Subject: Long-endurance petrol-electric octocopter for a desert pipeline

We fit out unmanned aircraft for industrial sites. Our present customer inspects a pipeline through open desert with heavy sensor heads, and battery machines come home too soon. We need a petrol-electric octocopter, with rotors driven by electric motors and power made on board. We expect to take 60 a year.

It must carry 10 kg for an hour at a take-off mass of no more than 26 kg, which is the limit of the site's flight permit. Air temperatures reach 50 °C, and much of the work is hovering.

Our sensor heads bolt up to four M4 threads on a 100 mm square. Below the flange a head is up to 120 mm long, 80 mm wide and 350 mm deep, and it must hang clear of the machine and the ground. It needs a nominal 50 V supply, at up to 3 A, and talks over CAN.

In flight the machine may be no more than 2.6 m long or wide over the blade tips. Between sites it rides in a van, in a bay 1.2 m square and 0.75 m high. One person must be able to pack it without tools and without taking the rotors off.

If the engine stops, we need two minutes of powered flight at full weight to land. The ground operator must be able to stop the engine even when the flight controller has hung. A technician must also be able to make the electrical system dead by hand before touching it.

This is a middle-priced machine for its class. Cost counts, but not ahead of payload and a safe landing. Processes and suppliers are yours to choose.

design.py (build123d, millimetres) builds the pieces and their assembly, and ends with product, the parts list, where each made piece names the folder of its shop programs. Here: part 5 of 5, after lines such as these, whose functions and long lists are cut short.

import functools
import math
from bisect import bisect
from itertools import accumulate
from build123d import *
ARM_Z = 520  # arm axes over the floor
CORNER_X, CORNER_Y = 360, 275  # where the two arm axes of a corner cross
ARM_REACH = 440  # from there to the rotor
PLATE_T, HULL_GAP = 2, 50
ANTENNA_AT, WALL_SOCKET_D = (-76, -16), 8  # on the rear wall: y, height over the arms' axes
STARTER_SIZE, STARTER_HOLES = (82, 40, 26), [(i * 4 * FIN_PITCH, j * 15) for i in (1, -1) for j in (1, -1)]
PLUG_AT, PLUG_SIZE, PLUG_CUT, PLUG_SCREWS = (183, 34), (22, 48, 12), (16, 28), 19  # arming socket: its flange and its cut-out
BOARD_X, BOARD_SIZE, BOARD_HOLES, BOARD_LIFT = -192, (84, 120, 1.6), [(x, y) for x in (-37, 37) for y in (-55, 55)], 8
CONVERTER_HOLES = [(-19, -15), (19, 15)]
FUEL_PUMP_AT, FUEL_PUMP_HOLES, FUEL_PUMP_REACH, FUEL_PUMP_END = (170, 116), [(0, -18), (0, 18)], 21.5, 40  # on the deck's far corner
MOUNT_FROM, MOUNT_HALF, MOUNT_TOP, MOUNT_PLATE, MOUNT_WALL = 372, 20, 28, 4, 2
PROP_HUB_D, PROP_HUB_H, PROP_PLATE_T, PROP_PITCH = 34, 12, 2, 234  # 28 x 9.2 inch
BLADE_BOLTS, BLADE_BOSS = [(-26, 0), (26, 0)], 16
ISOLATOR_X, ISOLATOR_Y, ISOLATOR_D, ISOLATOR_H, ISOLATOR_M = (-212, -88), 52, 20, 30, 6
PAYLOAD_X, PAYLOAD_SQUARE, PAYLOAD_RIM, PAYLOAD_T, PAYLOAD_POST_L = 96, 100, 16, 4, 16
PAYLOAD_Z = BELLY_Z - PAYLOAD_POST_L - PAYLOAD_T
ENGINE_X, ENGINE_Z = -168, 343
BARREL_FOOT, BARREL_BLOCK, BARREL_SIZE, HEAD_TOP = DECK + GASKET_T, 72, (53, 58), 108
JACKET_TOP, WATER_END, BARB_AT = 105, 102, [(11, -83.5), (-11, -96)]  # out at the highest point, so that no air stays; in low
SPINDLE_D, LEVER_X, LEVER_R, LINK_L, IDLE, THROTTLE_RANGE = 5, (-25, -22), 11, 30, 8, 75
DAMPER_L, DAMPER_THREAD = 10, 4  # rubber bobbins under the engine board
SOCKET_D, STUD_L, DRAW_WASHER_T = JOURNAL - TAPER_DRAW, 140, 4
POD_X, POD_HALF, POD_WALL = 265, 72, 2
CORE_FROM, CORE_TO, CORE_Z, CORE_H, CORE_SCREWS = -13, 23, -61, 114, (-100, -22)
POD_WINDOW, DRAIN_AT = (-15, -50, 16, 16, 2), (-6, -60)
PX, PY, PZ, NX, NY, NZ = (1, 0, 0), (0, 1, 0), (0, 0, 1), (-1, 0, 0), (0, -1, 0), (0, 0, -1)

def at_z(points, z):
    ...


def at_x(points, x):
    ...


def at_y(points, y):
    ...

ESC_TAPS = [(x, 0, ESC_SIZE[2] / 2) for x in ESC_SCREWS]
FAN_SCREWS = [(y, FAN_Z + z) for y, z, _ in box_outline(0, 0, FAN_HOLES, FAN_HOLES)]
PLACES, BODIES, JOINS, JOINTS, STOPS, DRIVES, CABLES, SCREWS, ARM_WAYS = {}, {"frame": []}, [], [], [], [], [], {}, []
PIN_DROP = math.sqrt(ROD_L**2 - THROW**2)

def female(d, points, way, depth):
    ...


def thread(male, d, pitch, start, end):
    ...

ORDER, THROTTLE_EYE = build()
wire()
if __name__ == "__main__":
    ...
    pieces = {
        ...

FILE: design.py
        "Knuckle": {"folder": "knuckle", "material": "aluminium 7075-T6", "finish": "#a3212b anodised aluminium"},
        "Ferrule": {"folder": "ferrule", "material": "aluminium 6061-T6", "finish": "aluminium"},
        "Hinge pin": {"folder": "hinge_pin", "material": "stainless steel 420", "finish": "stainless steel"},
        "Arm tube": {"folder": "arm_tube", "material": "phenolic laminate", "finish": "#1d1f23 plastic"},
        "Motor mount": {"folder": "motor_mount", "material": "aluminium 6061-T6", "finish": "#17181b anodised aluminium"},
        "Leg bracket": {"folder": "leg_bracket", "material": "aluminium 6061-T6", "finish": "#17181b anodised aluminium"},
        "Leg tube": {"folder": "leg_tube", "material": "phenolic laminate", "finish": "#1d1f23 plastic"},
        "Foot": {"folder": "foot", "material": "rubber EPDM", "finish": "black rubber"},
        "Motor base": {"folder": "motor_base", "material": "aluminium 6061-T6", "finish": "#17181b anodised aluminium"},
        "Motor bell": {"folder": "motor_bell", "material": "aluminium 6061-T6", "finish": "#17181b anodised aluminium"},
        "Motor shaft": {"folder": "motor_shaft", "material": "stainless steel 303", "finish": "stainless steel"},
        "Thrust washer": {"folder": "thrust_washer", "material": "stainless steel 303", "finish": "stainless steel"},
        "Propeller plate": {"folder": "propeller_plate", "material": "aluminium 6061-T6", "finish": "#17181b anodised aluminium"},
        "Rail": {"folder": "rail", "material": "aluminium 6061-T6", "finish": "#17181b anodised aluminium"},
        "Rail hanger": {"folder": "rail_hanger", "material": "aluminium 6061-T6", "finish": "#17181b anodised aluminium"},
        "Rail clamp": {"folder": "rail_clamp", "material": "aluminium 6061-T6", "finish": "#17181b anodised aluminium"},
        "Cradle": {"folder": "cradle", "material": "aluminium 6061-T6", "finish": "#17181b anodised aluminium"},
        "Payload plate": {"folder": "payload_plate", "material": "phenolic laminate", "finish": "#1d1f23 plastic"},
        "Rear case": {"folder": "rear_case", "material": "aluminium 6061-T6", "finish": "aluminium"},
        "Front case": {"folder": "front_case", "material": "aluminium 6061-T6", "finish": "aluminium"},
        "Rear crank": {"folder": "rear_crank", "material": "alloy steel 42CrMo4", "finish": "blackened steel"},
        "Front crank": {"folder": "front_crank", "material": "alloy steel 42CrMo4", "finish": "blackened steel"},
        "Crank pin": {"folder": "crank_pin", "material": "bearing steel 100Cr6", "finish": "steel"},
        "Piston pin": {"folder": "piston_pin", "material": "bearing steel 100Cr6", "finish": "steel"},
        "Connecting rod": {"folder": "connecting_rod", "material": "case-hardening steel 16MnCr5", "finish": "blackened steel"},
        "Piston": {"folder": "piston", "material": "aluminium A356", "finish": "aluminium"},
        "Cylinder": {"folder": "cylinder", "material": "aluminium 6061-T6", "finish": "#17181b anodised aluminium"},
        "Water jacket": {"folder": "water_jacket", "material": "aluminium 6061-T6", "finish": "#17181b anodised aluminium", "threads": female(8, at_y(BARB_AT, BARREL_SIZE[1] / 2), NY, 7)},
        "Base gasket": {"folder": "base_gasket", "material": "copper", "finish": "copper"},
        "Exhaust gasket": {"folder": "exhaust_gasket", "material": "copper", "finish": "copper"},
        "Rear bulkhead": {"folder": "rear_bulkhead", "material": "aluminium 6061-T6", "finish": "aluminium"},
        "Front bulkhead": {"folder": "front_bulkhead", "material": "aluminium 6061-T6", "finish": "aluminium"},
        "Top plate": {"folder": "top_plate", "material": "aluminium 6061-T6", "finish": "#17181b anodised aluminium"},
        "Near cowl": {"folder": "near_cowl", "material": "aluminium 5052-H32", "finish": "aluminium"},
        "Far cowl": {"folder": "far_cowl", "material": "aluminium 5052-H32", "finish": "aluminium"},
        "Silencer shell": {"folder": "silencer_shell", "material": "aluminium 5052-H32", "finish": "#17181b anodised aluminium"},
        "Silencer back": {"folder": "silencer_back", "material": "aluminium 5052-H32", "finish": "#17181b anodised aluminium"},
        "Silencer end": {"folder": "silencer_end", "material": "aluminium 5052-H32", "finish": "#17181b anodised aluminium"},
        "Silencer baffle": {"folder": "silencer_baffle", "material": "aluminium 5052-H32", "finish": "#17181b anodised aluminium"},
        "Silencer gusset": {"folder": "silencer_gusset", "material": "aluminium 5052-H32", "finish": "#17181b anodised aluminium"},
        "Silencer tube": {"folder": "silencer_tube", "material": "aluminium 6061-T6", "finish": "#17181b anodised aluminium"},
        "Silencer outlet": {"folder": "silencer_outlet", "material": "aluminium 6061-T6", "finish": "#17181b anodised aluminium"},
        "Intake spacer": {"folder": "intake_spacer", "material": "phenolic laminate", "finish": "#6b4a2b plastic"},
        "Throttle body": {"folder": "throttle_body", "material": "aluminium 6061-T6", "finish": "aluminium"},
        "Throttle spindle": {"folder": "throttle_spindle", "material": "brass C360", "finish": "brass"},
        "Butterfly": {"folder": "butterfly", "material": "brass C260", "finish": "brass"},
        "Throttle lever": {"folder": "throttle_lever", "material": "brass C360", "finish": "brass"},
        "Throttle link": {"folder": "throttle_link", "material": "acetal (POM)", "finish": "black plastic"},
        "Link pin": {"folder": "link_pin", "material": "stainless steel 303", "finish": "stainless steel"},
        "Link bush": {"folder": "link_bush", "material": "brass C360", "finish": "brass"},
        "Control box": {"folder": "control_box", "material": "aluminium 6061-T6", "finish": "aluminium"},
        "Control lid": {"folder": "control_lid", "material": "aluminium 6061-T6", "finish": "aluminium"},
        "Trigger disc": {"folder": "trigger_disc", "material": "free-cutting steel 11SMnPb30", "finish": "zinc steel"},
        "Generator flange": {"folder": "generator_flange", "material": "aluminium 6061-T6", "finish": "#a3212b anodised aluminium"},
        "Stator carrier": {"folder": "stator_carrier", "material": "aluminium 6061-T6", "finish": "#5a34a0 anodised aluminium"},
        "Pillar": {"folder": "pillar", "material": "aluminium 6061-T6", "finish": "#17181b anodised aluminium"},
        "Generator shaft": {"folder": "generator_shaft", "material": "alloy steel 42CrMo4", "finish": "blackened steel"},
        "Generator drum": {"folder": "generator_drum", "material": "aluminium 6061-T6", "finish": "#55534f anodised aluminium"},
        "Draw washer": {"folder": "draw_washer", "material": "alloy steel 42CrMo4", "finish": "blackened steel"},
        "Pod": {"folder": "pod", "material": "PA12", "finish": "#1d1f23 plastic"},
        "Fan shroud": {"folder": "fan_shroud", "material": "PA12", "finish": "#1d1f23 plastic"},
        "Reservoir": {"folder": "reservoir", "material": "aluminium 6061-T6", "finish": "#17181b anodised aluminium", "threads": thread(True, 40, 1.5, 55, 66)},
        "Reservoir cap": {"folder": "reservoir_cap", "material": "aluminium 6061-T6", "finish": "#a3212b anodised aluminium", "threads": thread(False, 40, 1.5, -12, -3)},
        "Motor stator": {"bought": "frameless motor 8108, 100 rpm/V, 48 V 30 A, 36 slots, 42 poles", "finish": "copper", "material": "copper", "grams": 125},
        "Motor magnet ring": {"bought": "frameless motor 8108, 100 rpm/V, 48 V 30 A, 36 slots, 42 poles", "finish": "blackened steel", "material": "steel", "grams": 62},
        "Anticlockwise propeller": {"bought": "carbon propeller 28 x 9.2, anticlockwise", "finish": "#1d1f23 plastic", "material": "carbon fibre", "grams": 62, "threads": female(3, at_z(BLADE_BOLTS, 0), PZ, PROP_HUB_H)},
        "Clockwise propeller": {"bought": "carbon propeller 28 x 9.2, clockwise", "finish": "#1d1f23 plastic", "material": "carbon fibre", "grams": 62, "threads": female(3, at_z(BLADE_BOLTS, 0), PZ, PROP_HUB_H)},
        "Bearing 6901 outer": {"bought": "BEARING 6901"},
        "Bearing 6901 inner": {"bought": "BEARING 6901"},
        "Bearing 6001 outer": {"bought": "BEARING 6001"},
        "Bearing 6001 inner": {"bought": "BEARING 6001"},
        "Flanged bush": {"bought": "flanged polymer bush 6 x 8 x 6", "finish": "#4a4a48 plastic", "material": "acetal (POM)", "grams": 0.4},
        "E-clip": {"bought": "DIN6799 5"},
        "Lock pin": {"bought": "ball lock pin 6 x 50, button head", "finish": "#232c4a paint", "material": "stainless steel", "grams": 13},
        "Stop pin": {"bought": "hardened stainless dowel ISO 8734 5 x 50", "finish": "stainless steel", "material": "stainless steel 420", "grams": 7.6},
        "Cheek dowel": {"bought": "ISO2338 4x10", "finish": "stainless steel"},
        "Ring peg": {"bought": "coiled spring pin ISO 8750 1 x 4", "finish": "steel", "material": "spring steel", "grams": 0.02},
        "Case dowel": {"bought": "ISO2338 4x12"},
        "Spring pin": {"bought": "slotted spring pin ISO 8752 3 x 6", "finish": "stainless steel", "material": "stainless steel", "grams": 0.2},
        "Speed controller": {"bought": "brushless speed controller 100 V 40 A in a ribbed case, with keyed sockets", "finish": "#17181b anodised aluminium", "material": "aluminium", "grams": 26, "threads": female(3, ESC_TAPS, NY, 6)},
        "Starter rectifier": {"bought": "three-phase starter and active rectifier 100 V 80 A, with enable input and 56 V crowbar", "finish": "aluminium", "material": "aluminium", "grams": 130, "threads": female(3, at_z(STARTER_HOLES, 0), PZ, 7)},
        "Converter": {"bought": "DC converter 36-100 V to 12 V 100 W", "finish": "aluminium", "material": "aluminium", "grams": 55, "threads": female(3, at_z(CONVERTER_HOLES, 0), PZ, 7)},
        "Flight controller": {"bought": "flight controller 5 V 3 W, three inertial units, barometer", "finish": "#d8661e plastic", "material": "ABS", "grams": 60},
        "Radio": {"bought": "control and telemetry radio 5 V 4 W, with its own stop output", "finish": "aluminium", "material": "aluminium", "grams": 35},
        "Satellite receiver": {"bought": "satellite receiver with compass 5 V 1 W", "finish": "black plastic", "material": "ABS", "grams": 40},
        "Antenna": {"bought": "hinged whip antenna with bulkhead socket", "finish": "black plastic", "material": "brass", "grams": 20, "threads": [{"male": True, "d": WALL_SOCKET_D, "pitch": 0.75, "from": [0, 0, 0], "to": [-PLATE_T - 3, 0, 0]}]},
        "Arming socket": {"bought": "anti-spark isolating socket 100 V 200 A, two 8 mm contacts and two pilot pins", "finish": "#d9b21c plastic", "material": "PA6", "grams": 28, "threads": female(3, [(0, s * PLUG_SCREWS, 0) for s in (1, -1)], PZ, 6)},
        "Arming plug": {"bought": "bridging plug 100 V 200 A for the isolating socket", "finish": "#d9b21c plastic", "material": "PA6", "grams": 16},
        "Payload socket": {"bought": "keyed panel socket M8, supply and CAN, 60 V 5 A", "finish": "black plastic", "material": "brass", "grams": 6, "threads": thread(True, WALL_SOCKET_D, 0.75, 0, -7)},
        "Press nut": {"bought": "broaching press nut M4 for laminate", "finish": "stainless steel", "material": "stainless steel", "grams": 1.6, "threads": thread(False, 4, 0.7, -1.5, 4)},
        "Lamp": {"bought": "white status lamp 5 V 0.2 W", "finish": "white plastic", "material": "PC", "grams": 1},
        "Panel nut": {"bought": "panel nut M8 x 0.75", "finish": "brass", "material": "brass", "grams": 1, "threads": thread(False, WALL_SOCKET_D, 0.75, 0, 2.5)},
        "Reserve pack": {"bought": "lithium-polymer pack 6S 22.2 V 3.3 Ah 75 C with protection, thermistor and keyed socket", "finish": "#27407c plastic", "material": "PVC", "grams": 510},
        "Pull strap": {"bought": "pull ribbon 20 mm", "finish": "black fabric", "material": "fabric", "grams": 2},
        "Pack fuse": {"bought": "bolt-down fuse 70 V 200 A in its covered holder", "finish": "black plastic", "material": "PA6", "grams": 16},
        "Belly port strip": {"bought": "rubber edge strip for 2 mm sheet, 170 mm long", "finish": "black rubber", "material": "rubber EPDM", "grams": 1},
        "Deck port strip": {"bought": "rubber edge strip for 2 mm sheet, 134 mm long", "finish": "black rubber", "material": "rubber EPDM", "grams": 1},
        "Signal port strip": {"bought": "rubber edge strip for 2 mm sheet, 86 mm long", "finish": "black rubber", "material": "rubber EPDM", "grams": 1},
        "Tail port strip": {"bought": "rubber edge strip for 2 mm sheet, 74 mm long", "finish": "black rubber", "material": "rubber EPDM", "grams": 1},
        "Rear port strip": {"bought": "rubber edge strip for 2 mm sheet, 114 mm long", "finish": "black rubber", "material": "rubber EPDM", "grams": 1},
        "Pack port strip": {"bought": "rubber edge strip for 2 mm sheet, 470 mm long", "finish": "black rubber", "material": "rubber EPDM", "grams": 4},
        "Short standoff": {"bought": "hexagon standoff M3 x 8, tapped through", "finish": "brass", "material": "brass", "grams": 1.2, "threads": thread(False, 3, 0.5, 0, BOARD_LIFT)},
        "Board damper": {"bought": "rubber bobbin 8 x 10, M3 both ends", "finish": "black rubber", "material": "rubber NBR", "grams": 1.2, "threads": thread(False, 3, 0.5, 0, DAMPER_THREAD) + thread(False, 3, 0.5, DAMPER_L, DAMPER_L - DAMPER_THREAD)},
        "Skirt grommet": {"bought": "canopy grommet 4 x 7 x 11", "finish": "white rubber", "material": "silicone", "grams": 0.5},
        "Tail grommet": {"bought": "canopy grommet 4 x 7 x 11", "finish": "black rubber", "material": "silicone", "grams": 0.5},
        "Grommet sleeve": {"bought": "flanged eyelet 3.2 x 4.4 x 6", "finish": "stainless steel", "material": "stainless steel", "grams": 0.5},
        "Leg nut": {"bought": "ISO4032 M4", "finish": "stainless steel"},
        "Pump nut": {"bought": "ISO4032 M3", "finish": "stainless steel"},
        "Fuel hose end": {"bought": "end of the 4 mm fuel hose, with ear clamp", "finish": "#d9d36a rubber", "material": "rubber FKM", "grams": 0.8},
        "Fuel pump": {"bought": "fuel pump 12 V 12 W with filter, 3 bar regulator and return", "finish": "aluminium", "material": "aluminium", "grams": 90, "threads": female(3, at_z(FUEL_PUMP_HOLES, 0), PZ, 7)},
        "Filler neck": {"bought": "spin-weld filler neck M30 x 3", "finish": "#e9e5dc plastic", "material": "HDPE", "grams": 6, "threads": thread(True, 30, 3, 3, 13)},
        "Filler cap": {"bought": "vented fuel cap M30 x 3 with seal", "finish": "black plastic", "material": "HDPE", "grams": 8, "threads": thread(False, 30, 3, 4, 13)},
        "Sealed cap": {"bought": "unvented fuel cap M30 x 3 with seal", "finish": "black plastic", "material": "HDPE", "grams": 8, "threads": thread(False, 30, 3, 4, 13)},
        "Fuel outlet": {"bought": "spin-weld barb 4 mm with weighted felt pickup", "finish": "#e9e5dc plastic", "material": "HDPE", "grams": 1},
        "Fuel inlet": {"bought": "spin-weld barb 4 mm", "finish": "#e9e5dc plastic", "material": "HDPE", "grams": 1},
        "Line clip": {"bought": "self-adhesive hose clip 5 mm", "finish": "black plastic", "material": "PA6", "grams": 1},
        "Level sensor": {"bought": "capacitive level sensor 5 V, reading through the tank's wall", "finish": "black plastic", "material": "FR4", "grams": 4},
        "Tank strap": {"bought": "webbing strap 20 mm with cam buckle", "finish": "black fabric", "material": "fabric", "grams": 16},
        "Isolator": {"bought": "rubber isolator 20 x 30, M6 both ends", "finish": "black rubber", "material": "rubber NBR", "grams": 16, "threads": thread(False, ISOLATOR_M, 1, 0, 9) + thread(False, ISOLATOR_M, 1, ISOLATOR_H, 21)},
        "Shaft seal": {"bought": "shaft seal 12 x 22 x 5", "finish": "#5b3324 rubber", "material": "rubber FKM", "grams": 2},
        "Big end cage": {"bought": "needle cage K12 x 15 x 10", "finish": "steel", "material": "steel", "grams": 3},
        "Small end cage": {"bought": "needle cage K10 x 13 x 13", "finish": "steel", "material": "steel", "grams": 3},
        "Pin clip": {"bought": "round wire snap ring DIN 7993 B 10", "finish": "steel", "material": "spring steel", "grams": 0.1},
        "Piston ring": {"bought": "piston ring 38 x 1.2", "finish": "blackened steel", "material": "cast iron", "grams": 1.5},
        "Key": {"bought": "parallel key DIN 6885 A 3 x 3 x 10", "finish": "steel", "material": "steel", "grams": 0.7},
        "Balance slug": {"bought": "tungsten heavy-alloy balance slug 10 x 8", "finish": "steel", "material": "tungsten", "grams": 11.3},
        "Lock washer": {"bought": "wedge-lock washer M4", "finish": "stainless steel", "material": "stainless steel", "grams": 0.4},
        "Jacket O-ring": {"bought": "ORING 45.5x1.5", "material": "rubber FKM"},
        "Boss O-ring": {"bought": "ORING 21.5x1.5", "material": "rubber FKM"},
        "Seat O-ring": {"bought": "ORING 27.6x1.5", "material": "rubber FKM"},
        "Spark plug": {"bought": "spark plug M10 x 1, 12.7 reach", "finish": "steel", "material": "steel", "grams": 30, "threads": thread(True, 10, 1, 0, -12.7)},
        "Plug cap": {"bought": "shielded spark plug cap", "finish": "black rubber", "material": "silicone", "grams": 22},
        "Ignition coil": {"bought": "ignition coil with driver 12 V 8 W, 5 V trigger", "finish": "black plastic", "material": "PBT-GF30", "grams": 110},
        "Pickup": {"bought": "Hall gear-tooth sensor 5 V", "finish": "black plastic", "material": "PBT-GF30", "grams": 5},
        "Service socket": {"bought": "sealed service socket with cap", "finish": "black plastic", "material": "PA6", "grams": 12},
        "Injector": {"bought": "fuel injector 12 V 50 g/min with O-ring", "finish": "black plastic", "material": "PA6-GF30", "grams": 16},
        "Air filter": {"bought": "foam air filter with clip, 18 mm neck", "finish": "black foam", "material": "foam", "grams": 12},
        "Air sensor": {"bought": "intake air pressure and temperature sensor 5 V", "finish": "black plastic", "material": "PBT-GF30", "grams": 5},
        "Servo case": {"bought": "servo 12 mm, 5 V 0.5 N m", "finish": "black plastic", "material": "aluminium", "grams": 20},
        "Servo output": {"bought": "servo 12 mm, 5 V 0.5 N m", "finish": "steel", "material": "steel", "grams": 1},
        "Servo horn": {"bought": "splined servo horn 11 mm with M2 insert", "finish": "black plastic", "material": "acetal (POM)", "grams": 0.5, "threads": female(2, [(LEVER_R, 0, 0)], PZ, 3)},
        "Thermistor": {"bought": "NTC thermistor 10 k in a ring lug M5", "finish": "steel", "material": "brass", "grams": 2},
        "Generator stator": {"bought": "frameless generator 10022, 3.1 kW 50 V at 12,000 rpm, 24 slots, 28 poles", "finish": "copper", "material": "copper", "grams": 665},
        "Generator magnet ring": {"bought": "frameless generator 10022, 3.1 kW 50 V at 12,000 rpm, 24 slots, 28 poles", "finish": "steel", "material": "steel", "grams": 295},
        "Draw stud": {"bought": f"ROD M5x{STUD_L}", "finish": "blackened steel"},
        "Draw nut": {"bought": "ISO4032 M5", "finish": "blackened steel"},
        "Radiator": {"bought": "aluminium radiator 139 x 114 x 36", "finish": "black paint", "material": "aluminium", "grams": 260, "threads": female(3, at_x(FAN_SCREWS, CORE_FROM), PX, 9) + female(6, [(*DRAIN_AT, CORE_Z - 1 - CORE_H / 2)], PZ, 7) + [t for s in (1, -1) for t in female(4, [(5, s * (POD_HALF - POD_WALL), z) for z in CORE_SCREWS], (0, -s, 0), 8)]},
        "Fan frame": {"bought": "brushless fan motor with impeller 92 x 38, 12 V 25 W", "finish": "black plastic", "material": "PBT-GF30", "grams": 135},
        "Fan rotor": {"bought": "brushless fan motor with impeller 92 x 38, 12 V 25 W", "finish": "black plastic", "material": "PBT-GF30", "grams": 55},
        "Fan guard": {"bought": "wire finger guard 92 mm", "finish": "black paint", "material": "steel", "grams": 16},
        "Hose barb": {"bought": "hose barb M8 to 8 mm with sealing ring", "finish": "aluminium", "material": "aluminium", "grams": 3, "threads": thread(True, 8, 1.25, 0, -7)},
        "Coolant hose end": {"bought": "end of the 8 x 12 coolant hose, with ear clamp", "finish": "black rubber", "material": "silicone", "grams": 2.5},
        "Coolant pump": {"bought": "brushless coolant pump 12 V 10 W, 5 L/min", "finish": "black plastic", "material": "PPS-GF40", "grams": 80},
        "Hose finisher": {"bought": "hose clamp 20 mm in an anodised finisher", "finish": "#5a34a0 anodised aluminium", "material": "aluminium", "grams": 22},
        "Hose clamp": {"bought": "ear clamp 21 mm", "finish": "stainless steel", "material": "stainless steel", "grams": 2.5},
        "Suction hose": {"bought": "formed silicone coolant hose 13 x 20", "finish": "black rubber", "material": "silicone", "grams": 48},
        "Vent barb": {"bought": "hose barb M5 to 4 mm with sealing ring", "finish": "brass", "material": "brass", "grams": 3, "threads": thread(True, 5, 0.8, 0, -6)},
        "Vent hose": {"bought": "formed silicone hose 4 x 7, 105 mm long", "finish": "black rubber", "material": "silicone", "grams": 3.4},
        "Fill valve": {"bought": "capped fill valve M6 with sealing ring", "finish": "brass", "material": "brass", "grams": 9, "threads": thread(True, 6, 1, 0, -4.5)},
        "Relief valve": {"bought": "relief valve M6, 1.4 bar, with sealing ring", "finish": "black paint", "material": "aluminium", "grams": 3, "threads": thread(True, 6, 1, 0, -4.5)},
        "Drain plug": {"bought": "drain plug M6 with sealing ring", "finish": "#a3212b anodised aluminium", "material": "aluminium", "grams": 2.5, "threads": thread(True, 6, 1, 0, -5)},
        "Cap seal": {"bought": "flat seal 35 x 39.5 x 1.2", "finish": "black rubber", "material": "rubber FKM", "grams": 0.5},
        "Lead grommet": {"bought": "cable grommet 15 x 20 x 2", "finish": "black rubber", "material": "rubber NBR", "grams": 1.5},
        **{piece: {"bought": f"{'ISO4762' if kind == 'Cap' else 'ISO7380'} M{d}x{length}", "finish": "stainless steel"} for piece, (kind, d, length) in SCREWS.items()},
    }
    product = {
        "name": "Petrol-electric octocopter with water-cooled generator set",
        "yearly": 60,
        # Every screw and nut gets thread locker, the crankcase's split and the intake spacer a liquid gasket; none is drawn
        "pieces": pieces,
        "bodies": BODIES,
        # "glue" is epoxy on tubes and magnet rings, retaining compound on stators, sealant on service socket and lamps,
        # and tape under pads, avionics, sensors, clips, ribbons and fuse holder; the tanks' "weld" is a spin weld
        # Bearings, bushes, seals and the plug cap are drawn at their nominal sizes, without the oversize by which they grip
        "joins": JOINS,
        # The lock pins' balls, which keep them in until the button is pressed, aren't drawn
        "joints": JOINTS,
        "stops": STOPS,
        "loops": [{"between": ["rod", "piston"], "at": [ENGINE_X, 0, ENGINE_Z - PIN_DROP], "axis": PX}, {"between": ["link", "throttle"], "at": THROTTLE_EYE, "axis": PX}],
        "drives": DRIVES,
        "balances": True,
        "tools": [{"on": "Payload plate-1", "at": [PAYLOAD_X, 0, PAYLOAD_Z], "payload_kg": 10}],
        "carries": [{"on": ["Payload plate-1"], "newtons": 100}],
        # Supply rails, and the cables that reach each load
        # 50 V bus, 57 A (2.83 kW) in hover at 26 kg, 240 A for seconds: generator (3.06 kW) > three phase leads > starter rectifier (60 A) > two XT60, each fused 40 A.
        #   Two 6S packs in series (248 A) stand across it through a 200 A fuse, the arming plug, 6.5 mm leads and two M5 terminals.
        #   Surges: the rectifier shorts the generator above 56 V, two suppressors hold the rest under 83 V, and all on the bus bears 100 V.
        #   Rotors 1 to 8: 40 A fuse > XT60 > twin lead through stub, fold and arm > speed controller in the motor mount (40 A; a motor takes 30 A at most) > three phases.
        #   Payload, up to 3 A: 5 A fuse > socket in the belly, with a CAN lead from the flight controller.
        # 12 V, 8 A: fuse on the distribution board > converter > engine board, which switches injector, coil, fuel pump, coolant pump and fan.
        # Stop: the run line goes from the radio's own output through the arming plug's pilot pins to rectifier and engine board, past the flight controller.
        #   Without it the rectifier gives nothing and the ignition has no supply; so the radio stops the engine, and pulling the plug leaves the bus dead.
        # 5 V, 2 A: regulator on the board > flight controller > radio, satellite receiver, lamps, level sensors, start command, throttle demand, engine data and eight signal leads.
        # 5 V, 1 A: regulator on the engine board > throttle servo, crank pickup, air sensor and head thermistor.
        # Fuel: near tank > far tank > pump, whose surplus and air return to that tank > line outside the hull > injector.
        # Coolant: pump > rectifier's cold plate > jacket > radiator > pump, filled under vacuum through the vessel's valve; the radiator's top vents into the vessel.
        # Hoses stand among the cables; a twin or three-core lead is one cable, looms share a centre line, and their plugs and ties aren't drawn
        "cables": CABLES,
        "order": ORDER,
        "show": [
            {"move": {"throttle servo": 20, "crank": 360}, "seconds": 1},
            {"move": {"throttle servo": 45, "crank": 1440, "fan": 720, **{f"rotor {n}": 360 for n in range(1, 9)}}, "seconds": 1.5},
            {"move": {"throttle servo": 70, "crank": 5040, "fan": 3600, **{f"rotor {n}": 2160 for n in range(1, 9)}}, "seconds": 3.5, "steady": True},
        ],
        "spec": {
            "grams": 14700,  # empty mass: the 26 kg take-off limit less fuel and payload, an estimate
            "volts": 50,
            "loads": [{"on": "Motor mount-1", "newtons": 70, "way": PZ, "at": [CORNER_X + ARM_REACH, CORNER_Y, ARM_Z + MOUNT_TOP]}],  # a rotor's full thrust
            "flows": [{"of": "water", "bar": 1.4, "bore": 2.5, **{end: [ENGINE_X + x, BARREL_SIZE[1] / 2 + 14, ENGINE_Z + z] for end, (x, z) in zip(("out", "in"), BARB_AT)}}],
        },
    }
